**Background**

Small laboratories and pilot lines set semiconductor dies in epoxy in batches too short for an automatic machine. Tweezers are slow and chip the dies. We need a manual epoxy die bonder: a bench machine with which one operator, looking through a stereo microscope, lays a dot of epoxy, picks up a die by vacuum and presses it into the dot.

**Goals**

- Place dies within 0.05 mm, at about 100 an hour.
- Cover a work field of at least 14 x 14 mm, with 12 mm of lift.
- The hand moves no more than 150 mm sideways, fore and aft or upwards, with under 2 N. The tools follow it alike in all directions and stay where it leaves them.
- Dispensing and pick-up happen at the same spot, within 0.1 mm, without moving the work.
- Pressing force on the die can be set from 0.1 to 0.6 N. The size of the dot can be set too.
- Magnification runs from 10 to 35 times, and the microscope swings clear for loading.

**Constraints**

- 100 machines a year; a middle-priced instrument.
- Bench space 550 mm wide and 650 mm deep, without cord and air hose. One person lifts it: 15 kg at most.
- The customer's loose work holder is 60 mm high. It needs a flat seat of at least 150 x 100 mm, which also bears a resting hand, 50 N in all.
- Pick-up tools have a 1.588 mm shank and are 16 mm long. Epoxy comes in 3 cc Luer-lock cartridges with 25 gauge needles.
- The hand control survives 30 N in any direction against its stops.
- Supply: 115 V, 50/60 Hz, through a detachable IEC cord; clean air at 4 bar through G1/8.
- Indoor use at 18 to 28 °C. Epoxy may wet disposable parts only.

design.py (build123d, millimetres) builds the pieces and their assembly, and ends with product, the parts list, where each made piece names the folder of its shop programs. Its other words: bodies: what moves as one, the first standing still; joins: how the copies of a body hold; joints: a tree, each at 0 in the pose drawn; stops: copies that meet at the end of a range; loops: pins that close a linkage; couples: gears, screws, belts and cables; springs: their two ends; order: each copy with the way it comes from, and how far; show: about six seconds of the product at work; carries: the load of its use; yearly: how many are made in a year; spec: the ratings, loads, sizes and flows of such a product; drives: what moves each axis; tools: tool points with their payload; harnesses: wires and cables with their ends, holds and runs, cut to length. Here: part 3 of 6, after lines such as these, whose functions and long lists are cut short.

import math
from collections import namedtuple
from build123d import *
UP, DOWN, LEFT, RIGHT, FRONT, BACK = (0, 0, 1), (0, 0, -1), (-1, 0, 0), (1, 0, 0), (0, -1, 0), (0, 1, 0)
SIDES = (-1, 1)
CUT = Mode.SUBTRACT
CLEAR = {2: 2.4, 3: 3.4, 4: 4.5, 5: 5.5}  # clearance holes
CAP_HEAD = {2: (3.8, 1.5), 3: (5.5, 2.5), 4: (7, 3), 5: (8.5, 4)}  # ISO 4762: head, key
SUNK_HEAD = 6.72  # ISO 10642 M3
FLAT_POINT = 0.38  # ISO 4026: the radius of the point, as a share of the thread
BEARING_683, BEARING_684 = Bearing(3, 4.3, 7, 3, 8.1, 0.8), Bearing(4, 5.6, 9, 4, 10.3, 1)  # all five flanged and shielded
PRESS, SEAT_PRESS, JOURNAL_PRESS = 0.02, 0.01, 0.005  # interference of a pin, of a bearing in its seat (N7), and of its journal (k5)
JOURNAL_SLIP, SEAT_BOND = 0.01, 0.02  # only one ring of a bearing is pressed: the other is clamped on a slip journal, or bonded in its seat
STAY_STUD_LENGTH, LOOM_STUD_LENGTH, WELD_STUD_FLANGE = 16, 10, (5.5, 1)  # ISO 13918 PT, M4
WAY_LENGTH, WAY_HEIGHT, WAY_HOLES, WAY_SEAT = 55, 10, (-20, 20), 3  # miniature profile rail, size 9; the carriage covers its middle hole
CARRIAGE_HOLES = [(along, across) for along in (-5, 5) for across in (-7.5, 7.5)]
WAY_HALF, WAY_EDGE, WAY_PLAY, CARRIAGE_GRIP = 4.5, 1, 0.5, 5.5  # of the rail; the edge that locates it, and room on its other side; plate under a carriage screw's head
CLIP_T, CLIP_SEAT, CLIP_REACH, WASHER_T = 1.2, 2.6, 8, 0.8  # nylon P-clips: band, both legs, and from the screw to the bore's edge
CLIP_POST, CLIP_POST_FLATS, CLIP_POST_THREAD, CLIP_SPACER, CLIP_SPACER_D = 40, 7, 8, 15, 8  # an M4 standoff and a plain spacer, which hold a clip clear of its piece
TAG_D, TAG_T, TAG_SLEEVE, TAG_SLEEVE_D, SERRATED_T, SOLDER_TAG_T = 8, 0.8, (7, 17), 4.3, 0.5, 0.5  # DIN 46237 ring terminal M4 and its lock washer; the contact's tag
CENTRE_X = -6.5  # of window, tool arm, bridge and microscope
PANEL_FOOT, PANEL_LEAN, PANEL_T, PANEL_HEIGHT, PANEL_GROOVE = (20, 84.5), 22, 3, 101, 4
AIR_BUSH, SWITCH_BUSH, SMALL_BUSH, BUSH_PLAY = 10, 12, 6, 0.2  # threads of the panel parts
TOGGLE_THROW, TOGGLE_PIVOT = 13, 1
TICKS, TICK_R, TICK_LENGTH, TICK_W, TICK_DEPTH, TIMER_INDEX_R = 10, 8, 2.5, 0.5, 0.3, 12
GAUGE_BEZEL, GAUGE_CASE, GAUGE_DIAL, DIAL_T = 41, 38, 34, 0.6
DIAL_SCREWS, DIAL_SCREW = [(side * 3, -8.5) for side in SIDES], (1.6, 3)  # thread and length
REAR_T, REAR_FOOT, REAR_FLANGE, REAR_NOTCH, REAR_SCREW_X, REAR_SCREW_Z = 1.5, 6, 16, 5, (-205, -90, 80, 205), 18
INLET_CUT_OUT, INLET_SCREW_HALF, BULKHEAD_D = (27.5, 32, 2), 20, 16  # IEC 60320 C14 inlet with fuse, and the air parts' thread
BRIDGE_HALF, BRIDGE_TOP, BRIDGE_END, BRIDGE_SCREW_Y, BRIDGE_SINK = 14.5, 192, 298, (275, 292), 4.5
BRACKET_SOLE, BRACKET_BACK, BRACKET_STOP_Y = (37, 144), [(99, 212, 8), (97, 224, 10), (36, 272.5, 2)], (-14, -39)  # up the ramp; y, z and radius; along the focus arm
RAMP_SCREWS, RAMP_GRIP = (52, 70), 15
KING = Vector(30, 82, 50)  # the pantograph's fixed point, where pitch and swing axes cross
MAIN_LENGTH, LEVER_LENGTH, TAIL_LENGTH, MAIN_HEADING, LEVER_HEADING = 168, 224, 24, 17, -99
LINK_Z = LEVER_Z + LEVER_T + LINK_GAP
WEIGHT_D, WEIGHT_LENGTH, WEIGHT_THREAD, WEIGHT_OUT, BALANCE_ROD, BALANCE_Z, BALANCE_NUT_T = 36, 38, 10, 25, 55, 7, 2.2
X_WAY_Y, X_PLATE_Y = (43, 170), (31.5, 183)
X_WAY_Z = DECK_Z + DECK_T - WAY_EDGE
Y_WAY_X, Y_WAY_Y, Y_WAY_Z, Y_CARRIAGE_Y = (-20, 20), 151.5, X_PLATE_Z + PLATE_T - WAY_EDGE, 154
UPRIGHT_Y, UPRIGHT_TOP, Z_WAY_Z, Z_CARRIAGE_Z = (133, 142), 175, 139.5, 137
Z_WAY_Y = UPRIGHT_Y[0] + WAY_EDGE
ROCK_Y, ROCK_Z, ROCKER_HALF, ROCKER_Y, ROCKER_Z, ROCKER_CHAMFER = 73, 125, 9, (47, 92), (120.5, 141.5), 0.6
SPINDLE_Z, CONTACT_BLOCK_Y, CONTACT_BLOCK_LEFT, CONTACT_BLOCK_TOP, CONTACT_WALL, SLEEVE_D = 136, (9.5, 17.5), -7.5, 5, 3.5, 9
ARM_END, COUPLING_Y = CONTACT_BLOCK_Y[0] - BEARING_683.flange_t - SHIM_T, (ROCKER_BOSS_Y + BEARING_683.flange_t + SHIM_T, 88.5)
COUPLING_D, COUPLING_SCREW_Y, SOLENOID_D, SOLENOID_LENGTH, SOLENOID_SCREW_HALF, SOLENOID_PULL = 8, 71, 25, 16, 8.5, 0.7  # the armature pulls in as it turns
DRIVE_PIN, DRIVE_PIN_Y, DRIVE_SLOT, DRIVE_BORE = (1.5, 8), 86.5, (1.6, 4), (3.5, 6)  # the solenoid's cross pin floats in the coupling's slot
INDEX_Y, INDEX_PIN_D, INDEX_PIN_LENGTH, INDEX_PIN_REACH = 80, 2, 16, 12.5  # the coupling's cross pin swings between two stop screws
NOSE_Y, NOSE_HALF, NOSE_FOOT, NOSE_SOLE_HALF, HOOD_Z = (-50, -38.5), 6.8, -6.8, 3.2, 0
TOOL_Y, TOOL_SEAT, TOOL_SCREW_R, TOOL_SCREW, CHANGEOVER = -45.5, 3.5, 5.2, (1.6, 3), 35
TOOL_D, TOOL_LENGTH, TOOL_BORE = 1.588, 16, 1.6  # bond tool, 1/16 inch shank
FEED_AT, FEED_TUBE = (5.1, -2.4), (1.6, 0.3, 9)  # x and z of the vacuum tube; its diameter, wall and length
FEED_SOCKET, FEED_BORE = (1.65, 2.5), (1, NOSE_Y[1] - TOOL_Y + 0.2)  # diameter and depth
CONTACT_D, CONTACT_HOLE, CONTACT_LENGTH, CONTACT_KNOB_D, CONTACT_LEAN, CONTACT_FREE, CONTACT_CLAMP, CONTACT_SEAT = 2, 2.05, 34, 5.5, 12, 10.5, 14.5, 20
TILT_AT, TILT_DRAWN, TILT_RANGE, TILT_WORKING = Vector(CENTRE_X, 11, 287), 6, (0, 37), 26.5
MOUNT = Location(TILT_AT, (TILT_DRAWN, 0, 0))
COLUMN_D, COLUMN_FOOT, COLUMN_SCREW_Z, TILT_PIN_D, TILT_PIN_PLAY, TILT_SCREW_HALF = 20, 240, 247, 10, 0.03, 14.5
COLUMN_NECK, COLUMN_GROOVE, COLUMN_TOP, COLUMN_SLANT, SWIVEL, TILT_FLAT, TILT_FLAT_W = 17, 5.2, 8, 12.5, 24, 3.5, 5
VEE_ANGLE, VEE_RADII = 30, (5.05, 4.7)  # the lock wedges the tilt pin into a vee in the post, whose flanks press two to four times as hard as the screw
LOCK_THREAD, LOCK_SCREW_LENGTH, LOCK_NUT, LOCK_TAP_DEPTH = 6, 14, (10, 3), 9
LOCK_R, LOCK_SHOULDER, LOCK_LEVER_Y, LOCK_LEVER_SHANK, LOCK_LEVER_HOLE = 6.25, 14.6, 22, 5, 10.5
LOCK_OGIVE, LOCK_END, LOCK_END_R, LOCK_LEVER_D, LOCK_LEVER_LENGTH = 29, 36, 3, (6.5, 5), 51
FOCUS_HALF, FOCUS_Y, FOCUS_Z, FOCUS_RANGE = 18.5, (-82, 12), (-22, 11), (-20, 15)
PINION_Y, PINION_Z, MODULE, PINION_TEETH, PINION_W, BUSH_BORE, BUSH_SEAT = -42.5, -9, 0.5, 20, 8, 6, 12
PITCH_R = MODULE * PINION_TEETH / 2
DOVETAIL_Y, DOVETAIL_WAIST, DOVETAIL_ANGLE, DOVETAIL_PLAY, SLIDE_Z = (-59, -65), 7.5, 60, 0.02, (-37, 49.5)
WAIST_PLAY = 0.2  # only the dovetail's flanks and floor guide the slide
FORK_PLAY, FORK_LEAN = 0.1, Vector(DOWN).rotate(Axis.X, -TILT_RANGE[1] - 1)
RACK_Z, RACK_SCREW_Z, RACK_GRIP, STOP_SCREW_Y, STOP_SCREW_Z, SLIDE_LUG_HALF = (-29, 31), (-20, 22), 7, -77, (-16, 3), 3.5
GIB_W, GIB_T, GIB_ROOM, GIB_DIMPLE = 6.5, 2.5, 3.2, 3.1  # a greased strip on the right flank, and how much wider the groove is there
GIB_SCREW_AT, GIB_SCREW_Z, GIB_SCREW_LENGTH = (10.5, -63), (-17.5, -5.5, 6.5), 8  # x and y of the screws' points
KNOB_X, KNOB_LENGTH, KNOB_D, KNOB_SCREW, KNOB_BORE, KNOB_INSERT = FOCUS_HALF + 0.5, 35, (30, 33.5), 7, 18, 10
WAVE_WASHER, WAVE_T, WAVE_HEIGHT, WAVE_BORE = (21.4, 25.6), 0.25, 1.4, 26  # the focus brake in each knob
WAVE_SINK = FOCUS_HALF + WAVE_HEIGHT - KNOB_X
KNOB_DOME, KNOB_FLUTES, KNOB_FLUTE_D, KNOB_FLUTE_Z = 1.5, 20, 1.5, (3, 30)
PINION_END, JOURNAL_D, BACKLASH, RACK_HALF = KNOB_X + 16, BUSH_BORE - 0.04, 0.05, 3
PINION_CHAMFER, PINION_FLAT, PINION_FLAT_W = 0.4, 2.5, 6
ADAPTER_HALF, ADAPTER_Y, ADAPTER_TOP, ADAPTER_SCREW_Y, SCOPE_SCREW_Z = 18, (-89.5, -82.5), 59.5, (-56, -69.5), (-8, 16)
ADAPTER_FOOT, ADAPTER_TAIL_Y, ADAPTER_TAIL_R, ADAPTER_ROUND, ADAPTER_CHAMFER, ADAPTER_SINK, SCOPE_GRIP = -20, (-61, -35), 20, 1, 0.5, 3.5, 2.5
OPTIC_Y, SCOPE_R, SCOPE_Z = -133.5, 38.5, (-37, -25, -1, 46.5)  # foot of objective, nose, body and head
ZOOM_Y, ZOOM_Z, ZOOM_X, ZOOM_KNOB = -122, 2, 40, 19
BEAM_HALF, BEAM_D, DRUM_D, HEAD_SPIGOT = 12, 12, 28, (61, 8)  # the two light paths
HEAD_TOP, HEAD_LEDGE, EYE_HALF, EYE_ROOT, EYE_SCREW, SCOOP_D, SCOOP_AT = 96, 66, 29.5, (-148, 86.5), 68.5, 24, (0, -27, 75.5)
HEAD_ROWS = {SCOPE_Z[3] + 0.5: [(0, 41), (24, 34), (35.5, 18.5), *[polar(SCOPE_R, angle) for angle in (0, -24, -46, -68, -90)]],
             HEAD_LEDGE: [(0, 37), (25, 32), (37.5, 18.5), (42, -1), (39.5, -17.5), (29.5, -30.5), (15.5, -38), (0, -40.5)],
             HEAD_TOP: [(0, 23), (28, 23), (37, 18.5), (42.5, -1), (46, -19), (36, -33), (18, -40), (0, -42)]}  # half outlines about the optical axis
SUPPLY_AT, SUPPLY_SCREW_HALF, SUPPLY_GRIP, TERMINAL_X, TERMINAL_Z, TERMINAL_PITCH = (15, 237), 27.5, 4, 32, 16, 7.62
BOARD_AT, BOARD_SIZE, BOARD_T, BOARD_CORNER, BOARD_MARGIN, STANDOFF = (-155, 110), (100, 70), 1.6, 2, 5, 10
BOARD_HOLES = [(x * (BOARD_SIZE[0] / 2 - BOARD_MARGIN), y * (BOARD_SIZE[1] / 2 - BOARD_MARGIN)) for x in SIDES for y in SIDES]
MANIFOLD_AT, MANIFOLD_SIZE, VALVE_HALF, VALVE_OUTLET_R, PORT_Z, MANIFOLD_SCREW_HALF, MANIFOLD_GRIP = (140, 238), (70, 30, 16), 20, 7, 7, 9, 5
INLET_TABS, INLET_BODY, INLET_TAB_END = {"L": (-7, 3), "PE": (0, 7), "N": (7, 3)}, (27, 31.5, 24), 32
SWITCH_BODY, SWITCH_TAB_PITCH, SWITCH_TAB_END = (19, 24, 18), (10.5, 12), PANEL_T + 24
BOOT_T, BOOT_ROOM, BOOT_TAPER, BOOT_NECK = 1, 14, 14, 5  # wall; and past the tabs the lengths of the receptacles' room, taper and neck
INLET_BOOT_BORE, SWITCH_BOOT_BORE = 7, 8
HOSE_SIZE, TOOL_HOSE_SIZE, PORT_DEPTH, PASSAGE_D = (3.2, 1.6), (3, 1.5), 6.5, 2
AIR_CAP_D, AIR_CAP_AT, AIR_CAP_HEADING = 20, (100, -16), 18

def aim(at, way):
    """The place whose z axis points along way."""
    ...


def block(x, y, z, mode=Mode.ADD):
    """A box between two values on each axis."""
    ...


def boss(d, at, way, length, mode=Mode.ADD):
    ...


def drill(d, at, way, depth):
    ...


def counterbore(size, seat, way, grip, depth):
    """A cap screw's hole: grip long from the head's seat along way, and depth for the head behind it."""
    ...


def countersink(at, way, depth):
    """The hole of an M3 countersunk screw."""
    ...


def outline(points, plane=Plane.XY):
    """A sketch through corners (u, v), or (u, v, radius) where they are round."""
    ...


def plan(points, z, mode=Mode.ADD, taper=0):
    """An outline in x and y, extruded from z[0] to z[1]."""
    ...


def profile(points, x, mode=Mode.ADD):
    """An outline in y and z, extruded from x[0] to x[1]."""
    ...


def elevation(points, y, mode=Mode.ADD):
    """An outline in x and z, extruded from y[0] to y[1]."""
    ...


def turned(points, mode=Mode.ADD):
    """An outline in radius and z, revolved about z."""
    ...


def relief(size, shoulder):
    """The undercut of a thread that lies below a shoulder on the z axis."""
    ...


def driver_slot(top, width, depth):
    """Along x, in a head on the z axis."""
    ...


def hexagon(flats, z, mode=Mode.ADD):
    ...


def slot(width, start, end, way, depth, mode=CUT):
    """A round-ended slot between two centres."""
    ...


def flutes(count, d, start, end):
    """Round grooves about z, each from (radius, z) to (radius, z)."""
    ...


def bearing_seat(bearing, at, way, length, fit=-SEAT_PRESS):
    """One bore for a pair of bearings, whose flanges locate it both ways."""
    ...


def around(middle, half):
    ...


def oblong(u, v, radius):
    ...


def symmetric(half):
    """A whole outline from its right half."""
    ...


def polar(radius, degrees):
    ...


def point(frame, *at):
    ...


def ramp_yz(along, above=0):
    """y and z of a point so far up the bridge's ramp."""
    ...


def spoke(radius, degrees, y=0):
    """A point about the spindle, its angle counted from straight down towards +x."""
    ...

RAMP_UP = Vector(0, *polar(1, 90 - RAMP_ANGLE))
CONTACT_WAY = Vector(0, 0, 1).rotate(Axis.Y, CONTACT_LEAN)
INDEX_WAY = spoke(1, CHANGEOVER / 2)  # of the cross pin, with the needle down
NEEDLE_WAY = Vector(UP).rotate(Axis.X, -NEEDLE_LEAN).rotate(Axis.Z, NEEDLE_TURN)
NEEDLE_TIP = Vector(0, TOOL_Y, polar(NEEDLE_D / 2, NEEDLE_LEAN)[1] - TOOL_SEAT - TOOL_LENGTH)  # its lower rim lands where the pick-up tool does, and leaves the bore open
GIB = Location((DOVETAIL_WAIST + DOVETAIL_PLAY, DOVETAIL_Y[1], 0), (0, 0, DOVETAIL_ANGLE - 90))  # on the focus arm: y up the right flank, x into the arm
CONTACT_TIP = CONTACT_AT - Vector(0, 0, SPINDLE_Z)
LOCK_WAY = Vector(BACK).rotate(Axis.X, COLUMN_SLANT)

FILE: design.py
def make_coupling():
    """Takes the end play out of the spindle's bearings. The solenoid's shaft only turns it, and is free in its bore and slot."""
    length, (slot_w, slot_depth) = COUPLING_Y[1] - COUPLING_Y[0], DRIVE_SLOT
    with BuildPart() as coupling:
        boss(COUPLING_D, (0, 0, 0), BACK, length)
        drill(BEARING_683.bore, (0, 0, 0), BACK, length)
        drill(DRIVE_BORE[0], (0, length, 0), FRONT, DRIVE_BORE[1])
        block((-COUPLING_D, COUPLING_D), (length - slot_depth, length), (-slot_w / 2, slot_w / 2), CUT)
        drill(2, (0, COUPLING_SCREW_Y - COUPLING_Y[0], 0), UP, COUPLING_D)
        drill(INDEX_PIN_D - PRESS, Vector(0, INDEX_Y - COUPLING_Y[0], 0) - INDEX_WAY * COUPLING_D, INDEX_WAY, 2 * COUPLING_D)
    return coupling.part


def make_solenoid_case():
    with BuildPart() as case:
        boss(SOLENOID_D, (0, 0, 0), BACK, SOLENOID_LENGTH)
        chamfer(case.edges().filter_by(GeomType.CIRCLE), 0.8)
        drill(3.1, (0, 0, 0), BACK, SOLENOID_LENGTH)
        for side in SIDES:
            drill(3, (side * SOLENOID_SCREW_HALF, 0, 0), BACK, 4)
    return case.part


def make_solenoid_shaft():
    with BuildPart() as shaft:
        boss(3, (0, -8, 0), BACK, 26)
        boss(20, (0, SOLENOID_LENGTH + SOLENOID_PULL, 0), BACK, 2)  # armature plate
        drill(DRIVE_PIN[0], (-2, DRIVE_PIN_Y - ROCKER_Y[1], 0), RIGHT, 4)
    return shaft.part


def make_contact_block():
    """Holds the spindle's front bearing and the contact pin; z = 0 on the spindle."""
    side = [CONTACT_TIP + CONTACT_WAY * along + CONTACT_WAY.rotate(Axis.Y, 90) * CONTACT_WALL for along in (CONTACT_FREE, CONTACT_SEAT)]
    with BuildPart() as holder:
        elevation([(CONTACT_BLOCK_LEFT, CONTACT_BLOCK_TOP - CONTACT_WALL), (-CONTACT_WALL, side[0].Z), *[(corner.X, corner.Z) for corner in side],
                   (side[1].X, CONTACT_BLOCK_TOP), (CONTACT_BLOCK_LEFT, CONTACT_BLOCK_TOP)], CONTACT_BLOCK_Y)
        split(bisect_by=Plane(side[1], z_dir=CONTACT_WAY), keep=Keep.BOTTOM)
        bearing_seat(BEARING_683, (0, CONTACT_BLOCK_Y[0], 0), BACK, CONTACT_BLOCK_Y[1] - CONTACT_BLOCK_Y[0], SEAT_BOND)
        drill(CONTACT_HOLE, CONTACT_TIP, CONTACT_WAY, CONTACT_LENGTH)
        drill(2, CONTACT_TIP + CONTACT_WAY * CONTACT_CLAMP, FRONT, 5)
    return holder.part


def make_contact_pin():
    """A wire with a round tip: the arm's down stop and touchdown contact."""
    with BuildPart() as pin:
        Sphere(CONTACT_D / 2)
        boss(CONTACT_D, (0, 0, 0), UP, CONTACT_LENGTH)
    return pin.part


# ---- Focus mount
def make_microscope_bracket():
    """Sits on the bridge's ramp; the lowered focus arm stops on its front slope."""
    lowered = Location(TILT_AT, (TILT_RANGE[1], 0, 0))
    heel, toe = (tuple(point(lowered, 0, y, FOCUS_Z[0]))[1:] for y in BRACKET_STOP_Y)
    with BuildPart() as bracket:
        profile([ramp_yz(BRACKET_SOLE[0]), *BRACKET_BACK, heel, (*toe, 2), (*ramp_yz(BRACKET_SOLE[1]), 2)], (-BRIDGE_HALF, BRIDGE_HALF))
        drill(COLUMN_D, (0, TILT_AT.Y, COLUMN_FOOT), UP, TILT_AT.Z - COLUMN_FOOT)
        drill(4, (0, TILT_AT.Y, COLUMN_SCREW_Z), RIGHT, BRIDGE_HALF)
        for along in RAMP_SCREWS:
            counterbore(5, (0, *ramp_yz(along, RAMP_GRIP)), -RAMP_UP, RAMP_GRIP, 25)
    return bracket.part


def make_tilt_post():
    radius, foot, groove = COLUMN_D / 2 - 0.02, COLUMN_FOOT - TILT_AT.Z, COLUMN_SCREW_Z - TILT_AT.Z
    rounds = [(r, LOCK_WAY * (r - (TILT_PIN_D - TILT_PIN_PLAY) / 2) / polar(1, VEE_ANGLE / 2)[1]) for r in VEE_RADII]  # the vee's flanks touch both, and the pin
    flanks = [centre + LOCK_WAY.rotate(Axis.X, side * (90 + VEE_ANGLE / 2)) * r for side in SIDES for r, centre in rounds[::side]]
    with BuildPart() as post:
        turned([(0, foot), (radius - 0.6, foot), (radius, foot + 0.6), (radius, 2 * COLUMN_TOP), (0, 2 * COLUMN_TOP)])
        split(bisect_by=Plane.XY.offset(COLUMN_TOP).rotated((COLUMN_SLANT, 0, 0)), keep=Keep.BOTTOM)
        with BuildSketch(Plane.YZ):
            Polygon(*[(corner.Y, corner.Z) for corner in flanks], align=None)
            for r, centre in rounds:
                with Locations((centre.Y, centre.Z)):
                    Circle(r)
        extrude(amount=COLUMN_D, both=True, mode=CUT)
        drill(LOCK_THREAD, (0, 0, 0), LOCK_WAY, COLUMN_D)
        with Locations((0, 0, groove - COLUMN_GROOVE / 2)):  # the swivel's set screw bears on this groove's floor
            add(make_coil(COLUMN_D, (COLUMN_D - COLUMN_NECK) / 2, COLUMN_GROOVE), mode=CUT)
    return post.part

def make_tilt_pin():
    half = FOCUS_HALF + 0.8
    with BuildPart() as pin:
        boss(TILT_PIN_D - TILT_PIN_PLAY, (-half, 0, 0), RIGHT, 2 * half)
        chamfer(pin.edges().filter_by(GeomType.CIRCLE), 0.6)
        with Locations(*[(side * TILT_SCREW_HALF, 0) for side in SIDES]):
            block((-TILT_FLAT_W / 2, TILT_FLAT_W / 2), (-5, 5), (TILT_FLAT, 6), CUT)  # for the screws
    return pin.part


def make_lock_hub():
    """Jammed on the lock screw by a nut, wherever the lever is to stand when the lock is tight; the origin is on the tilt pin's axis."""
    with BuildPart() as hub:
        turned([(0, LOCK_SHOULDER), (LOCK_R, LOCK_SHOULDER), (LOCK_R, LOCK_OGIVE, 16), (LOCK_END_R, LOCK_END, 2), (0, LOCK_END)])
        drill(LOCK_THREAD, (0, 0, LOCK_SHOULDER), UP, LOCK_TAP_DEPTH)
        drill(LOCK_LEVER_SHANK, (-LOCK_R, 0, LOCK_LEVER_Y), RIGHT, LOCK_LEVER_HOLE)
    return hub.part


def make_lock_lever():
    """Its plain shank is bonded into the lock hub."""
    shank, foot, (root, tip), end = LOCK_LEVER_SHANK / 2 - 0.02, LOCK_R + 1 - LOCK_LEVER_HOLE, (d / 2 for d in LOCK_LEVER_D), LOCK_LEVER_LENGTH
    with BuildPart() as lever:
        turned([(0, foot), (shank - 0.4, foot), (shank, foot + 0.4), (shank, LOCK_R), (root, LOCK_R), (root, end / 2), (tip, end, 0.8), (0, end)])
    return lever.part


def dovetail(play, land, front):
    """The section of the focus slide or of its groove."""
    (back, waist), narrow = DOVETAIL_Y, DOVETAIL_WAIST + play
    wide = narrow + (back + play - land - waist) / math.tan(math.radians(DOVETAIL_ANGLE))
    return symmetric([(narrow, front), (narrow, waist), *[(wide, back - land)] * (land > 0), (wide, back + play)])


def gib_room():
    """The section by which the groove's right flank is set back, from its corner on the floor."""
    (waist, _), _, (wide, floor) = dovetail(DOVETAIL_PLAY, 0, FOCUS_Y[0])[:3]
    return [(wide + GIB_ROOM, floor), (waist, floor), (waist, floor - (wide + GIB_ROOM - waist) * math.tan(math.radians(DOVETAIL_ANGLE)))]


def make_focus_arm():
    (front, back), (low, high) = FOCUS_Y, FOCUS_Z
    with BuildPart() as arm:
        profile([(front, low, 2), (back - 3.5, low, 10), (back, high, 1), (front, high, 1)], (-FOCUS_HALF, FOCUS_HALF))
        slot(COLUMN_D + 2 * FORK_PLAY, (0, 0.11, low), (0, 20, low), UP, high - low)  # the fork, which stops upright on the post
        slot(COLUMN_D + 2 * FORK_PLAY, (0, -7, high), (0, 20, high), DOWN, 4.5)
        slot(COLUMN_D + 2 * FORK_PLAY, (0, 0, 0), FORK_LEAN.rotate(Axis.X, 90) * 20, FORK_LEAN, 45)  # room for the post as the arm is lowered
        drill(TILT_PIN_D, (-FOCUS_HALF, 0, 0), RIGHT, 2 * FOCUS_HALF)
        for side in SIDES:
            drill(3, (side * TILT_SCREW_HALF, 0, 0), UP, high)
        plan(dovetail(DOVETAIL_PLAY, 0, front), FOCUS_Z, CUT)
        block(around(0, DOVETAIL_WAIST + WAIST_PLAY), (front, DOVETAIL_Y[0]), FOCUS_Z, CUT)
        plan(gib_room(), FOCUS_Z, CUT)
        for z in GIB_SCREW_Z:
            drill(3, (*GIB_SCREW_AT, z), RIGHT, FOCUS_HALF)
        plan(symmetric([(PINION_W / 2 + 0.5, DOVETAIL_Y[1]), (PINION_W / 2 + 0.5, PINION_Y + 1.5, 3.1)]), FOCUS_Z, CUT)  # round corners
        drill(BUSH_SEAT, (-FOCUS_HALF, PINION_Y, PINION_Z), RIGHT, 2 * FOCUS_HALF)
        for z in STOP_SCREW_Z:
            drill(3, (-FOCUS_HALF, STOP_SCREW_Y, z), RIGHT, FOCUS_HALF)
    return arm.part


def make_gib():
    """The points of its screws stand in flat dimples, which keep it in place."""
    with BuildPart() as gib:
        block((0, GIB_T), (0, GIB_W), FOCUS_Z)
        with Locations(GIB.inverse()):
            for z in GIB_SCREW_Z:
                drill(GIB_DIMPLE, (*GIB_SCREW_AT, z), RIGHT, GIB_W)
    return gib.part


def make_focus_slide():
    with BuildPart() as slide:
        plan(dovetail(0, 0.5, ADAPTER_Y[1]), SLIDE_Z)
        block((-SLIDE_LUG_HALF, SLIDE_LUG_HALF), (DOVETAIL_Y[0], ADAPTER_SCREW_Y[0] + SLIDE_LUG_HALF), (RACK_Z[1], SLIDE_Z[1]))
        ends = STOP_SCREW_Z[0] - FOCUS_RANGE[1] + 0.5, STOP_SCREW_Z[1] - FOCUS_RANGE[0] - 0.5
        slot(4, *[(-DOVETAIL_WAIST, STOP_SCREW_Y, z) for z in ends], RIGHT, 2)  # the stop screws run in it
        for y in ADAPTER_SCREW_Y:
            drill(3, (0, y, SLIDE_Z[1]), DOWN, 9)
        for z in RACK_SCREW_Z:
            counterbore(3, (0, DOVETAIL_Y[0] - RACK_GRIP, z), BACK, RACK_GRIP, DOVETAIL_Y[0] - ADAPTER_Y[1])
    return slide.part


def make_focus_rack():
    pitch, line, flank = math.pi * MODULE, PINION_Y - PITCH_R, math.tan(math.radians(20))
    tip, root, half = line + MODULE, line - 1.25 * MODULE, math.pi * MODULE / 4 + BACKLASH / 2
    gaps = range(math.ceil((RACK_Z[0] - PINION_Z) / pitch), math.floor((RACK_Z[1] - PINION_Z) / pitch) + 1)
    with BuildPart() as rack:
        block((-RACK_HALF, RACK_HALF), (DOVETAIL_Y[0], tip), RACK_Z)
        with BuildSketch(Plane.YZ):
            with Locations(*[(0, PINION_Z + k * pitch) for k in gaps]):
                Polygon(*[(y, side * (half + (y - line) * flank)) for y, side in ((root, -1), (tip, -1), (tip, 1), (root, 1))], align=None)
        extrude(amount=RACK_HALF, both=True, mode=CUT)
        for z in RACK_SCREW_Z:
            drill(3, (0, DOVETAIL_Y[0], z), BACK, 7)
    return rack.part


def make_focus_pinion():
    """Cut on its shaft, which has a flat for each knob's screw."""
    base = PITCH_R * math.cos(math.radians(20))

    def half_tooth(radius):
        roll = [math.acos(min(base / r, 1)) for r in (PITCH_R, radius)]
        return math.degrees((math.pi * MODULE / 4 - BACKLASH / 2) / PITCH_R + math.tan(roll[0]) - roll[0] - math.tan(roll[1]) + roll[1])

    radii = (PITCH_R - 1.25 * MODULE, base, PITCH_R, PITCH_R + MODULE)
    with BuildPart() as pinion:
        with BuildSketch(Plane.YZ):
            with BuildLine():
                for k in range(PINION_TEETH):
                    rise, fall, following = ([polar(r, 360 * n / PINION_TEETH + side * half_tooth(r)) for r in radii] for n, side in ((k, -1), (k, 1), (k + 1, -1)))
                    for flank in (rise, fall):
                        Line(*flank[:2])
                        ThreePointArc(*flank[1:])
                    Line(rise[-1], fall[-1])
                    Line(fall[0], following[0])
            make_face()
        extrude(amount=PINION_W / 2, both=True)
        boss(JOURNAL_D, (-PINION_END, 0, 0), RIGHT, 2 * PINION_END)
        chamfer(pinion.edges().group_by(Axis.X)[0] + pinion.edges().group_by(Axis.X)[-1], PINION_CHAMFER)
        with Locations(*[(side * (KNOB_X + KNOB_SCREW), 0) for side in SIDES]):
            block((-PINION_FLAT_W / 2, PINION_FLAT_W / 2), (-3, 3), (-3, -PINION_FLAT), CUT)
    return pinion.part


def make_pinion_bush():
    length, bore, outside = FOCUS_HALF - PINION_W / 2 - 0.2, BUSH_BORE / 2, BUSH_SEAT / 2 + 0.02
    with BuildPart() as bush:
        turned([(bore, 0), (outside, 0), (outside, length - 0.6), (outside - 0.3, length), (bore, length)])
    return bush.part


def make_focus_knob():
    inner, outer = (d / 2 for d in KNOB_D)
    with BuildPart() as knob:
        turned([(0, 0), (inner, 0, 1), (outer, KNOB_LENGTH - KNOB_DOME, 1.5), (outer / 2, KNOB_LENGTH, 70), (0, KNOB_LENGTH)])
        flutes(KNOB_FLUTES, KNOB_FLUTE_D, (inner + 0.1, KNOB_FLUTE_Z[0]), (outer - 0.2, KNOB_FLUTE_Z[1]))
        drill(BUSH_BORE, (0, 0, 0), UP, KNOB_BORE)
        drill(WAVE_BORE, (0, 0, 0), UP, WAVE_SINK)
        for d, start in ((CLEAR[3], 0), (4, KNOB_INSERT - 4), (5, KNOB_INSERT)):  # for the set screw and its insert
            drill(d, (start, 0, KNOB_SCREW), RIGHT, outer)
    return knob.part


def make_adapter():
    """Hangs over the focus slide and carries the microscope."""
    front, back = ADAPTER_Y
    with BuildPart() as adapter:
        plan(symmetric([(ADAPTER_HALF, front, ADAPTER_ROUND), (ADAPTER_HALF, ADAPTER_TAIL_Y[0], 2), (0, ADAPTER_TAIL_Y[1], ADAPTER_TAIL_R)]), (ADAPTER_FOOT, ADAPTER_TOP))
        chamfer(adapter.edges().group_by(Axis.Z)[-1], ADAPTER_CHAMFER)
        block((-ADAPTER_HALF, ADAPTER_HALF), (back, 0), (ADAPTER_FOOT, SLIDE_Z[1]), CUT)
        for y in ADAPTER_SCREW_Y:
            counterbore(3, (0, y, ADAPTER_TOP - ADAPTER_SINK), DOWN, ADAPTER_TOP - SLIDE_Z[1], ADAPTER_SINK)
        for z in SCOPE_SCREW_Z:
            counterbore(4, (0, front + SCOPE_GRIP, z), FRONT, SCOPE_GRIP, back - front)
    return adapter.part


# ---- Stereo microscope, bought; the origin of its housings lies on the optical axis
def zoom_bore():
    drill(10.1, (-50, ZOOM_Y - OPTIC_Y, ZOOM_Z), RIGHT, 100)


def zoom_bosses(mode=Mode.ADD):
    for side in SIDES:
        boss(37, (side * 24, ZOOM_Y - OPTIC_Y, ZOOM_Z), (side, 0, 0), ZOOM_X - 24.2, mode)


def microscope_lug(mode=Mode.ADD):
    plan(symmetric([(34, 17), (23.5, ADAPTER_Y[0] - OPTIC_Y, 2)]), (-16, 26), mode)


def make_microscope_body():
    low, high = SCOPE_Z[2:]
    with BuildPart() as body:
        turned([(0, low), (SCOPE_R - 0.4, low), (SCOPE_R, low + 0.4), (SCOPE_R, high - 0.6), (SCOPE_R - 0.6, high), (0, high)])
        microscope_lug()
        drill(HEAD_SPIGOT[0] + 0.1, (0, 0, -16), UP, high + 16)
        zoom_bosses()
        drill(DRUM_D + 2, (-24, ZOOM_Y - OPTIC_Y, ZOOM_Z), RIGHT, 48)
        zoom_bore()
        drill(4, (0, -SCOPE_R, high - 4.5), BACK, 8)
        for z in SCOPE_SCREW_Z:
            drill(4, (0, ADAPTER_Y[0] - OPTIC_Y, z), FRONT, 11)
    return body.part


def make_microscope_nose():
    low, high = SCOPE_Z[1:3]
    with BuildPart() as nose:
        turned([(31, low), (36.5, low), (SCOPE_R, high - 0.4), (SCOPE_R - 0.4, high), (31, high)])
        microscope_lug(CUT)
        zoom_bosses(CUT)
        drill(DRUM_D + 2, (-24, ZOOM_Y - OPTIC_Y, ZOOM_Z), RIGHT, 48)
    return nose.part


def make_objective_ring():
    low, high = SCOPE_Z[:2]
    with BuildPart() as ring:
        turned([(22, low), (32.5, low), (33.5, low + 1), (34.5, high), (24, high), (24, low + 2), (22, low + 2)])
    return ring.part


def make_lens(d, edge, crown):
    with BuildPart() as lens:
        with BuildSketch(Plane.XZ):
            with BuildLine():
                Polyline((0, edge + crown), (0, 0), (d / 2, 0), (d / 2, edge))
                TangentArc((0, edge + crown), (d / 2, edge), tangent=(1, 0))
            make_face()
        revolve(axis=Axis.Z)
    return lens.part


def make_magnification_drum():
    with BuildPart() as drum:
        boss(DRUM_D, (-23.8, 0, 0), RIGHT, 47.6)
        boss(10, (-ZOOM_X - 8, 0, 0), RIGHT, 2 * ZOOM_X + 16)
        for side in SIDES:
            drill(BEAM_D, (side * BEAM_HALF, 0, -DRUM_D), UP, 2 * DRUM_D)
            drill(BEAM_D - 2, (side * BEAM_HALF, -DRUM_D, 0), BACK, 2 * DRUM_D)
    return drum.part


def make_magnification_knob():
    with BuildPart() as knob:
        turned([(5, 0), (19.5, 0), (19.5, ZOOM_KNOB - 4), (18, ZOOM_KNOB, 1), (3.5, ZOOM_KNOB), (3.5, ZOOM_KNOB - 1), (0, ZOOM_KNOB - 1), (0, 8), (5, 8)])
        flutes(32, 2, (20.6, ZOOM_KNOB - 6), (18, ZOOM_KNOB + 0.5))
    return knob.part


def head_scoop():
    radius = SCOOP_D / 2
    with BuildPart() as scoop:
        turned([(0, -SCOOP_D), (radius, -SCOOP_D), (radius, radius, radius - 1), (0, radius)])
    return scoop.part


def make_binocular_head():
    foot = SCOPE_Z[3]
    root_y, root_z = EYE_ROOT[0] - OPTIC_Y, EYE_ROOT[1]
    with BuildPart() as head:
        for z, half in HEAD_ROWS.items():
            with BuildSketch(Plane.XY.offset(z)):
                with BuildLine():
                    points = [Vector(p) for p in symmetric(half)]
                    add(Edge.make_spline(points, periodic=True, parameters=list(range(len(points) + 1))))
                make_face()
        loft()
        profile([(root_y + 20, root_z + 20), (root_y + HEAD_LEDGE - root_z, HEAD_LEDGE, 6), (-60, HEAD_LEDGE), (-60, root_z + 20)], (-60, 60), CUT)
        fillet([edge for edge in head.edges() if edge.bounding_box().min.Z > HEAD_LEDGE - 1], 2)
        with Locations(aim(SCOOP_AT, BACK)):  # room for the nose
            add(head_scoop(), mode=CUT)
        boss(2 * SCOPE_R - 2, (0, 0, foot), UP, 1)
        boss(HEAD_SPIGOT[0], (0, 0, foot), DOWN, HEAD_SPIGOT[1])
        plan(oblong((-34, 34), (-14, 14), 8), (foot + 2, foot + 34), CUT)
        for side in SIDES:
            drill(BEAM_D, (side * BEAM_HALF, 0, foot + 2), DOWN, HEAD_SPIGOT[1] + 2)
            drill(18, (side * EYE_HALF, root_y, root_z), (0, 1, -1), 18)
    return head.part


def make_prism():
    with BuildPart() as prism:
        profile([(-12, -24), (12, -24), (12, -12), (4, 0), (-4, 0), (-12, -8)], (-9, 9))
    return prism.part


def make_tube_ring():
    with BuildPart() as ring:
        turned([(12, 0), (15.8, 0), (15.8, 3.5, 1), (12, 3.5)])
    return ring.part


def make_eyepiece_tube():
    with BuildPart() as tube:
        turned([(12, 3.5), (14.4, 3.5), (14.4, 66), (12, 66)])
        for turn in (145, 167):  # the dioptre scale's index lies between two lines
            drill(0.5, (*polar(14.4, turn), 56), UP, 6)
    return tube.part


def make_dioptre_collar():
    with BuildPart() as collar:
        turned([(14.4, 62), (17.5, 62, 1), (17.5, 72), (17, 72.5), (17.5, 73), (17.5, 80, 1.5), (12, 80), (12, 66), (14.4, 66)])
        flutes(20, 0.4, (17.5, 63.5), (17.5, 66))  # the dioptre scale
        drill(3, (11, 0, EYE_SCREW), RIGHT, 8)
    return collar.part


def make_eyepiece():
    with BuildPart() as eyepiece:
        turned([(10, 66.5), (12, 66.5), (12, 80), (14, 80), (14, 84), (15.5, 85), (15.5, 93), (13.5, 97, 1), (10.5, 97), (9, 93), (9, 89), (8, 89), (8, 87), (10, 87)])
        flutes(36, 1.2, (15.7, 85), (15.7, 94))
    return eyepiece.part


def make_thumb_screw(d, length, head_d, head_length):
    """z = 0 is its tip."""
    with BuildPart() as screw:
        turned([(0, 0), (d / 2, 0), (d / 2, length), (head_d / 2, length, 0.6), (head_d / 2, length + head_length, 0.9), (0, length + head_length)])
    return screw.part


# ---- Panel parts, bought; z = 0 is the panel's face
def make_gauge_case():
    bezel, case, dial = GAUGE_BEZEL / 2, GAUGE_CASE / 2, GAUGE_DIAL / 2
    with BuildPart() as gauge:
        turned([(0, 0), (dial, 0), (dial, 3.5), (bezel - 1, 3), (bezel, 1.5), (bezel, 0), (case, 0), (case, -22), (5, -22), (5, -30), (1.2, -30), (1.2, -36), (0.6, -36), (0.6, -24), (0, -24)])
        with Locations(*DIAL_SCREWS):
            drill(DIAL_SCREW[0], (0, 0, 0), DOWN, DIAL_SCREW[1])
    return gauge.part


def make_gauge_dial():
    with BuildPart() as dial:
        boss(GAUGE_DIAL, (0, 0, 0), UP, DIAL_T)
        with Locations(*DIAL_SCREWS):
            drill(DIAL_SCREW[0] + 0.2, (0, 0, 0), UP, DIAL_T)
        with BuildSketch(Plane.XY.offset(DIAL_T)):
            for k in range(31):
                length = 1.6 if k % 5 else 3
                with Locations(Rot(0, 0, 225 - 9 * k) * Pos(15.8 - length / 2, 0)):
                    Rectangle(length, 0.4)
        extrude(amount=-TICK_DEPTH, mode=CUT)
    return dial.part


def make_dial_screw():
    with BuildPart() as screw:
        turned([(0, 0), (1.4, 0), (1.4, 0.5, 0.3), (0, 0.5)])
        boss(DIAL_SCREW[0], (0, 0, 0), DOWN, DIAL_SCREW[1])
        driver_slot(0.5, 0.4, 0.3)
    return screw.part


def make_gauge_pointer():
    with BuildPart() as pointer:
        plan([(-6, -1.3), (14.5, -0.2), (14.5, 0.2), (-6, 1.3)], (1.2, 1.6))
        boss(4.5, (0, 0, DIAL_T), UP, 1.2)
    return pointer.part


def make_lamp_body():
    with BuildPart() as lamp:
        turned([(0, 0.5), (3.2, 0.5), (3.2, 1.5), (3.7, 1.5), (3.9, 0), (3, 0), (3, -16), (0, -16)])
        for side in SIDES:
            block((side * 1.8, side * 2.2), (-1, 1), (-21, -16))
    return lamp.part


def make_lamp_lens():
    with BuildPart() as lens:
        turned([(0, 0.5), (3.2, 0.5), (3.2, 6, 2.8), (0, 6)])
    return lens.part


def toggle_bush(d):
    turned([(0, -PANEL_T), (d / 2, -PANEL_T), (d / 2, 3), (3.8, 3), (3, TOGGLE_PIVOT), (3, TOGGLE_PIVOT - 3), (0, TOGGLE_PIVOT - 3)])


def switch_section(margin):
    return oblong(*[around(0, size / 2 + margin) for size in SWITCH_BODY[:2]], 0.5 + margin)


def make_switch_body():
    with BuildPart() as switch:
        toggle_bush(SWITCH_BUSH)
        plan(switch_section(0), (-PANEL_T - SWITCH_BODY[2], -PANEL_T))
        with Locations((0, 0, 3 - SWITCH_TAB_END)), GridLocations(*SWITCH_TAB_PITCH, 2, 2):
            Box(4.8, 0.8, 6)
    return switch.part


def make_boot(section, mouth, tab_end, bore):
    """Covers a body of this section and the receptacles on its tabs, and narrows to a neck round the wires."""
    shoulder = -tab_end - BOOT_ROOM
    with BuildPart() as boot:
        for wall, mode in ((BOOT_T, Mode.ADD), (0, CUT)):
            plan(section(wall), (shoulder, -mouth), mode)
            neck = oblong(*[around(0, bore / 2 + wall)] * 2, bore / 2 + wall - 1)
            loft([outline(points, Plane.XY.offset(z)) for points, z in ((section(wall), shoulder), (neck, shoulder - BOOT_TAPER))], ruled=True, mode=mode)
            plan(neck, (shoulder - BOOT_TAPER - BOOT_NECK, shoulder - BOOT_TAPER), mode)
    return boot.part


def make_switch_boot():
    """Shrunk and bonded over the power toggle's terminals and wires, which a hand could reach through the lever's opening."""
    return make_boot(switch_section, PANEL_T + 4, SWITCH_TAB_END, SWITCH_BOOT_BORE)


def make_switch_paddle():
    with BuildPart() as paddle:
        Sphere(2.95)
        elevation(symmetric([(2.2, 0), (3.6, 18, 0.8)]), (-1.4, 1.4))
    return paddle.part


def make_air_toggle_body():
    with BuildPart() as valve:
        toggle_bush(AIR_BUSH)
        block((-8, 8), (-8, 8), (-PANEL_T - 22, -PANEL_T))
        for side in SIDES:
            boss(2.4, (side * 4, 0, -PANEL_T - 22), DOWN, 6)
    return valve.part


def make_air_toggle_lever():
    with BuildPart() as lever:
        Sphere(2.95)
        turned([(0, 0), (2.3, 0), (2.3, 2.6), (3.2, 4), (2.4, 21, 2), (0, 21)])
    return lever.part


def make_dress_nut():
    with BuildPart() as nut:
        turned([(6, 0), (8.5, 0), (8.5, 1), (6.5, 3.6), (4.6, 3.6), (4.6, 3.1), (6, 3.1)])
    return nut.part


def make_potentiometer_body():
    with BuildPart() as body:
        turned([(0, -PANEL_T - 10), (6.5, -PANEL_T - 10), (6.5, -PANEL_T), (3, -PANEL_T), (3, 2.5), (1.6, 2.5), (1.6, -6), (0, -6)])
        with Locations((0, 0, -PANEL_T - 12)), GridLocations(4, 1, 3, 1):
            Box(1.5, 0.4, 4)
    return body.part


def make_time_knob():
    with BuildPart() as knob:
        turned([(1.56, 3), (4, 3), (3.6, 14, 1), (0, 14), (0, 11), (1.56, 11)])
        flutes(16, 0.6, (4.05, 5), (3.7, 14))
        block((-0.25, 0.25), (0.5, 4), (14 - TICK_DEPTH, 14), CUT)
    return knob.part


def make_jack():
    with BuildPart() as jack:
        boss(6, (0, 0, -PANEL_T), UP, PANEL_T + 3)
        block((-4.5, 4.5), (-5, 5), (-PANEL_T - 10, -PANEL_T))
        with Locations((0, 0, -PANEL_T - 11.5)), GridLocations(1, 8, 1, 2):
            Box(1.2, 0.4, 3)
        drill(3.6, (0, 0, 3), DOWN, 14)
    return jack.part


# ---- Air and electrics
MANIFOLD_PORTS = [port for side in SIDES for port in (  # mouth, way in, and the depth of its passage
    ((side * VALVE_HALF, 0, MANIFOLD_SIZE[2]), DOWN, MANIFOLD_SIZE[2] - PORT_Z + 1.5),
    ((side * VALVE_HALF, MANIFOLD_SIZE[1] / 2, PORT_Z), FRONT, MANIFOLD_SIZE[1] / 2 + 1.5),
    ((side * MANIFOLD_SIZE[0] / 2, 0, PORT_Z), (-side, 0, 0), MANIFOLD_SIZE[0] / 2 - VALVE_HALF + 1.5),
    ((side * VALVE_HALF, -MANIFOLD_SIZE[1] / 2, PORT_Z), BACK, 9.5))]


def make_manifold():
    """Each valve has a tee behind it (rear and end ports) and its outlet in front."""
    with BuildPart() as manifold:
        Box(*MANIFOLD_SIZE, align=(Align.CENTER, Align.CENTER, Align.MIN))
        for at, way, depth in MANIFOLD_PORTS:
            drill(5, at, way, PORT_DEPTH)  # M5 port
            drill(PASSAGE_D, at, way, depth)
        for side in SIDES:
            drill(1.5, (side * VALVE_HALF, -VALVE_OUTLET_R, PORT_Z), UP, MANIFOLD_SIZE[2])
            counterbore(4, (0, side * MANIFOLD_SCREW_HALF, MANIFOLD_GRIP), DOWN, MANIFOLD_GRIP, MANIFOLD_SIZE[2])
    return manifold.part


def make_solenoid_valve():
    with BuildPart() as valve:
        turned([(1, -4), (2.5, -4), (2.5, 0), (6, 0), (6, 1), (8, 1), (8, 0), (11, 0), (11, 10), (9.5, 10), (9.5, 30, 1), (0, 30), (0, 3), (1, 3)])
        with Locations((0, 0, 33)), GridLocations(8, 1, 2, 1):
            Box(0.5, 2.8, 6)
    return valve.part


def make_hose_barb():
    with BuildPart() as barb:
        hexagon(7, (0, 3))
        turned([(0, -4), (2.5, -4), (2.5, 3), (1, 3), (1, 6), (1.3, 6), (0.9, 9), (0, 9)])
        drill(1.2, (0, 0, -4), UP, 13)
    return barb.part


def make_hose_elbow():
    """Its barb points along x."""
    with BuildPart() as elbow:
        block((-3.5, 3.5), (-3.5, 3.5), (0, 7))
        boss(5, (0, 0, 0), DOWN, 4)
        boss(2, (0, 0, 4), RIGHT, 6.5)
        with Locations(aim((8, 0, 4), RIGHT)):
            Cone(1.3, 0.9, 3)
        drill(2, (0, 0, -4), UP, 9)
        drill(1.2, (0, 0, 4), RIGHT, 10)
    return elbow.part


def make_venturi():
    with BuildPart() as venturi:
        boss(5, (0, 0, 0), BACK, 4)
        boss(11, (0, 0, 0), FRONT, 24)
        boss(2.4, (0, -9, 0), UP, 12)
        drill(1.5, (0, 4, 0), FRONT, 28)
        drill(1.2, (0, -9, 0), UP, 12)
    return venturi.part


def make_regulator():
    """z = 0 is the rear panel's outer face."""
    with BuildPart() as regulator:
        turned([(0, -42), (13, -42), (13, -REAR_T), (8, -REAR_T), (8, 8), (3, 8), (3, 11), (7.5, 11), (7.5, 23, 1.5), (0, 23)])
        flutes(16, 1.5, (7.7, 11), (7.7, 23))
        boss(2.4, (-19, 0, -34), RIGHT, 38)
    return regulator.part


def make_air_filter():
    with BuildPart() as body:
        turned([(0.6, -44), (1.2, -44), (1.2, -38), (10, -38, 2), (10, -REAR_T), (8, -REAR_T), (8, 9), (4.865, 9), (4.865, 0), (0.6, 0)])  # G1/8 inlet
    return body.part


def make_air_cap():
    """The epoxy cartridge's cap, with a ribbed skirt round its hose; z = 0 is where the hose enters."""
    skirt = AIR_CAP_D / 2
    with BuildPart() as cap:
        turned([(0, 0), (3, 0), (3, 6), (skirt - 1.5, 6), (skirt - 1.5, 0), (skirt, 0), (skirt, 8, 1), (7, 8), (7, 17, 0.8), (5, 17), (5, 8), (0, 8)])
        with Locations((0, 0, 3.5)), PolarLocations((skirt + 1.5) / 2, 4, 45):
            Box(skirt - 3, 1.2, 5)
        flutes(12, 1.6, (skirt + 0.3, 0), (skirt + 0.3, 8))
        drill(TOOL_HOSE_SIZE[0], (0, 0, 0), UP, 8)
    return cap.part


def make_power_supply():
    with BuildPart() as supply:
        block((-39, 39), (-25.5, 25.5), (0, 28))
        block((25, 39), (-25.5, 25.5), (TERMINAL_Z, 28), CUT)
        with Locations((TERMINAL_X, 0, TERMINAL_Z + 1)), GridLocations(1, TERMINAL_PITCH, 1, 5):
            Cylinder(2.7, 2)
        with Locations((-7, 0, 28)), GridLocations(9, 10, 6, 4):
            Hole(2.2, 1)
        for side in SIDES:
            drill(3, (side * SUPPLY_SCREW_HALF, 0, 0), UP, 2.5)
    return supply.part


def make_terminal_cover():
    """Shuts in the supply's screws."""
    with BuildPart() as cover:
        block((25, 39), (-25.5, 25.5), (TERMINAL_Z, TERMINAL_Z + 6))
        block((25, 38), (-24.5, 24.5), (TERMINAL_Z, TERMINAL_Z + 5), CUT)
        with Locations((39, 0, TERMINAL_Z)), GridLocations(1, TERMINAL_PITCH, 1, 5):
            Box(4, 6, 10, mode=CUT)
    return cover.part


def inlet_section(margin):
    return oblong(*[around(0, side / 2 + margin) for side in INLET_BODY[:2]], 2 + margin)


def make_mains_inlet():
    with BuildPart() as inlet:
        plan(symmetric([(15.5, -18, 2), (25, -4, 3), (25, 4, 3), (15.5, 18, 2)]), (0, 3))
        plan(inlet_section(0), (-INLET_BODY[2], 0))
        plan(symmetric([(12.2, -3), (12.2, 8.5), (7.5, 13.2)]), (-14, 3), CUT)
        block((-11, 11), (-14, -6.5), (2.5, 3), CUT)  # fuse drawer
        for x, y in INLET_TABS.values():
            block((x - 1, x + 1), (y - 2, y + 2), (-14, -1))
            block((x - 0.4, x + 0.4), (y - 2.4, y + 2.4), (-INLET_TAB_END, -INLET_BODY[2]))
        for side in SIDES:
            countersink((side * INLET_SCREW_HALF, 0, 3), DOWN, 3)
    return inlet.part


def make_inlet_boot():
    """Shrunk and bonded over the inlet's tabs, which are live with the switch off."""
    return make_boot(inlet_section, 6, INLET_TAB_END, INLET_BOOT_BORE)


def make_control_board():
    with BuildPart() as board:
        with BuildSketch():
            RectangleRounded(*BOARD_SIZE, BOARD_CORNER)
            with Locations(*BOARD_HOLES):
                Circle(1.6, mode=CUT)
        extrude(amount=BOARD_T)
    return board.part


def make_standoff():
    with BuildPart() as standoff:
        hexagon(5.5, (0, STANDOFF))
        boss(3, (0, 0, 0), DOWN, 6)
        drill(3, (0, 0, STANDOFF), DOWN, 6)
    return standoff.part


def make_clip_post():
    with BuildPart() as post:
        with BuildSketch():
            RegularPolygon(CLIP_POST_FLATS / 2, 6, major_radius=False, rotation=30)
        extrude(amount=CLIP_POST)
        boss(4, (0, 0, 0), DOWN, CLIP_POST_THREAD)
        relief(4, 0)
        drill(4, (0, 0, CLIP_POST), DOWN, CLIP_POST_THREAD)
    return post.part


def make_ring_terminal():
    """Its wire leaves along x."""
    start, end = TAG_SLEEVE
    with BuildPart() as terminal:
        boss(TAG_D, (0, 0, 0), UP, TAG_T)
        block((0, start + 1), (-1.4, 1.4), (0, TAG_T))
        boss(TAG_SLEEVE_D, (start, 0, 2 * TAG_T), RIGHT, end - start)
        drill(4.3, (0, 0, 0), UP, TAG_T)
    return terminal.part


def make_tag(screw, thickness):
    with BuildPart() as tag:
        boss(2 * screw, (0, 0, 0), UP, thickness)
        slot(1.5 * screw, (0, 0, 0), (0, -2.5 * screw, 0), UP, thickness, Mode.ADD)
        drill(screw + 0.3, (0, 0, 0), UP, thickness)
    return tag.part


def make_clip(bore):
    """A P-clip, with its screw at the origin and its loop towards -x."""
    offset = CLIP_REACH + bore / 2
    loop, bend, upper = (bore + CLIP_T) / 2, 1 + CLIP_T / 2, CLIP_SEAT - CLIP_T / 2  # to the middle of the band
    fall = math.degrees(math.asin((loop + CLIP_T / 2 - upper - bend) / (loop + bend)))
    knee = polar(loop + bend, fall)[0] - offset
    with BuildPart() as clip:
        with BuildLine(Plane.XZ):
            Line((5, CLIP_T / 2), (-offset, CLIP_T / 2))
            CenterArc((-offset, loop + CLIP_T / 2), loop, -90, -270 - fall)
            CenterArc((knee, upper + bend), bend, 180 - fall, 90 + fall)
            Line((knee, upper), (5, upper))
        with BuildSketch(Plane((5, 0, CLIP_T / 2), x_dir=BACK, z_dir=LEFT)):
            Rectangle(10, CLIP_T)
        sweep()
        drill(4.4, (0, 0, 0), UP, CLIP_SEAT)
        fillet(clip.edges().filter_by(Axis.Z).group_by(Axis.X)[-1], 4)
    return clip.part


# ---- Standard parts
def make_pin(d, length):
    with BuildPart() as pin:
        boss(d, (0, 0, 0), UP if length > 0 else DOWN, abs(length))
    return pin.part


def make_ball(d):
    with BuildPart() as ball:
        Sphere(d / 2)
    return ball.part


def make_coil(outside, wall, length):
    """A plain tube: a coil spring as fitted, a washer or a ring."""
    with BuildPart() as tube:
        boss(outside, (0, 0, 0), UP, length)
        drill(outside - 2 * wall, (0, 0, 0), UP, length)
    return tube.part


def make_wave_washer():
    """Three waves, at its working height."""
    wave = (WAVE_HEIGHT - WAVE_T) / 2
    rims = [Edge.make_spline([(*polar(d / 2, turn), wave + polar(wave, 3 * turn)[0]) for turn in range(0, 360, 10)], periodic=True) for d in WAVE_WASHER]
    with BuildPart() as washer:
        extrude(Face.make_surface_from_curves(*rims), WAVE_T, dir=UP)
    return washer.part


def make_inner_ring(bearing):
    return make_coil(bearing.inner_ring, (bearing.inner_ring - bearing.bore) / 2, bearing.width)


def make_outer_ring(bearing):
    """With the balls and the two shields, which lie below its faces; the flange stands on z = 0."""
    bore, shoulder, outside, width, flange, flange_t = bearing
    inside, rim = shoulder / 2 + 0.02, (outside - shoulder + bore) / 2
    with BuildPart() as ring:
        turned([(inside, 0.3), (rim, 0.3), (rim, 0), (flange / 2, 0), (flange / 2, flange_t), (outside / 2, flange_t), (outside / 2, width), (rim, width), (rim, width - 0.3), (inside, width - 0.3)])
    return ring.part


def make_cap_screw(d, length):
    head, key = CAP_HEAD[d]
    with BuildPart() as screw:
        turned([(0, -length), (d / 2, -length), (d / 2, 0), (head / 2, 0), (head / 2, 0.9 * d), (head / 2 - 0.1 * d, d), (0, d)])
        hexagon(key, (0.45 * d, d), CUT)
    return screw.part


def make_button_screw(length):
    """ISO 7380, M4."""
    with BuildPart() as screw:
        turned([(0, -length), (2, -length), (2, 0), (3.8, 0), (3.8, 0.4), (3, 1.5), (1.6, 2.2), (0, 2.2)])
        hexagon(2.5, (0.8, 2.2), CUT)
    return screw.part


def make_sunk_screw(length):
    """ISO 10642, M3."""
    with BuildPart() as screw:
        turned([(0, -length), (1.5, -length), (1.5, 1.5 - SUNK_HEAD / 2), (SUNK_HEAD / 2, 0), (0, 0)])
        hexagon(2, (-1.3, 0), CUT)
    return screw.part

def make_set_screw(d, length):
    with BuildPart() as screw:
        turned([(0, -length), (FLAT_POINT * d, -length), (d / 2, (0.5 - FLAT_POINT) * d - length), (d / 2, 0), (0, 0)])
        hexagon(d / 2, (-min(0.4 * length, d), 0), CUT)
    return screw.part


def make_insert():
    """Heat-set, M3 x 4."""
    with BuildPart() as insert:
        turned([(1.5, 0), (2, 0), (2, -4), (1.5, -4)])
    return insert.part


def make_weld_stud(length):
    with BuildPart() as stud:
        for d, height in ((4, length), WELD_STUD_FLANGE):
            boss(d, (0, 0, 0), UP, height)
    return stud.part


def make_nut(d, flats, height):
    with BuildPart() as nut:
        hexagon(flats, (0, height))
        drill(d, (0, 0, 0), UP, height)
    return nut.part


def make_lock_nut(d, flats, hexagon_height, height):
    """ISO 7040 and ISO 10511: a nylon ring in the collar grips the thread."""
    with BuildPart() as nut:
        hexagon(flats, (0, hexagon_height))
        turned([(0, hexagon_height), (0.47 * flats, hexagon_height), (0.4 * flats, height), (0, height)])
        drill(d, (0, 0, 0), UP, height)
    return nut.part


def way_section(play):
    return symmetric([(WAY_HALF + play - groove, z) for groove, z in ((0, 0), (0, 2.9), (0.8, 3.8), (0.8, 4.4), (0, 5.2), (0, 6.5 + play))])


def make_way_rail():
    with BuildPart() as rail:
        profile(way_section(0), (-WAY_LENGTH / 2, WAY_LENGTH / 2))
        with Locations(*[(x, 0, 6.5) for x in (0, *WAY_HOLES)]):
            CounterBoreHole(1.75, 3, 6.5 - WAY_SEAT)
    return rail.part


def make_way_carriage():
    with BuildPart() as carriage:
        block((-9.45, 9.45), (-10, 10), (2, WAY_HEIGHT))
        block((-14.45, 14.45), (-9.7, 9.7), (2, WAY_HEIGHT - 0.4))  # end caps with wipers
        profile(way_section(0.05), (-15, 15), CUT)
        for x, y in CARRIAGE_HOLES:
            drill(3, (x, y, WAY_HEIGHT), DOWN, 3)
    return carriage.part


# ---- Where the pieces stand
STAGE = Pos(CENTRE_X, 0, 0)
HEAD = STAGE * Pos(0, 0, SPINDLE_Z)
NOSE = HEAD * Pos(0, TOOL_Y, 0)
FEED = HEAD * aim((FEED_AT[0], NOSE_Y[1] - FEED_SOCKET[1], FEED_AT[1]), BACK)
TIP = point(NOSE, *spoke(TOOL_SEAT + TOOL_LENGTH, CHANGEOVER))
NEEDLE = HEAD * aim(NEEDLE_TIP, NEEDLE_WAY)
SCOPE = MOUNT * Pos(0, OPTIC_Y, 0)
ZOOM = MOUNT * Pos(0, ZOOM_Y, ZOOM_Z)
PINION = MOUNT * Pos(0, PINION_Y, PINION_Z)
KNOBS = [PINION * Plane((side * KNOB_X, 0, 0), x_dir=DOWN, z_dir=(side, 0, 0)).location for side in SIDES]
EYES = [MOUNT * Location((side * EYE_HALF, *EYE_ROOT), (45, 0, 0)) for side in SIDES]
COLLARS = [eye * Rot(0, 0, turn) for eye, turn in zip(EYES, (215, 110))]
LOCK = Location(TILT_AT, (COLUMN_SLANT - 90, 0, 5))
MAIN = Location((KING.X, KING.Y, LINK_Z), (0, 0, MAIN_HEADING))
BALANCE = MAIN * aim((0, 0, BALANCE_Z), LEFT)
X_WAYS = [STAGE * Pos(0, y, X_WAY_Z) for y in X_WAY_Y]
Y_WAYS = [STAGE * Location((x, Y_WAY_Y, Y_WAY_Z), (0, 0, 90)) for x in Y_WAY_X]
Z_WAY = STAGE * Plane((0, Z_WAY_Y, Z_WAY_Z), x_dir=UP, z_dir=FRONT).location
RAILS = [*X_WAYS, *Y_WAYS, Z_WAY]
CARRIAGES = [*X_WAYS, *[way * Pos(Y_CARRIAGE_Y - Y_WAY_Y, 0, 0) for way in Y_WAYS], Z_WAY * Pos(Z_CARRIAGE_Z - Z_WAY_Z, 0, 0)]
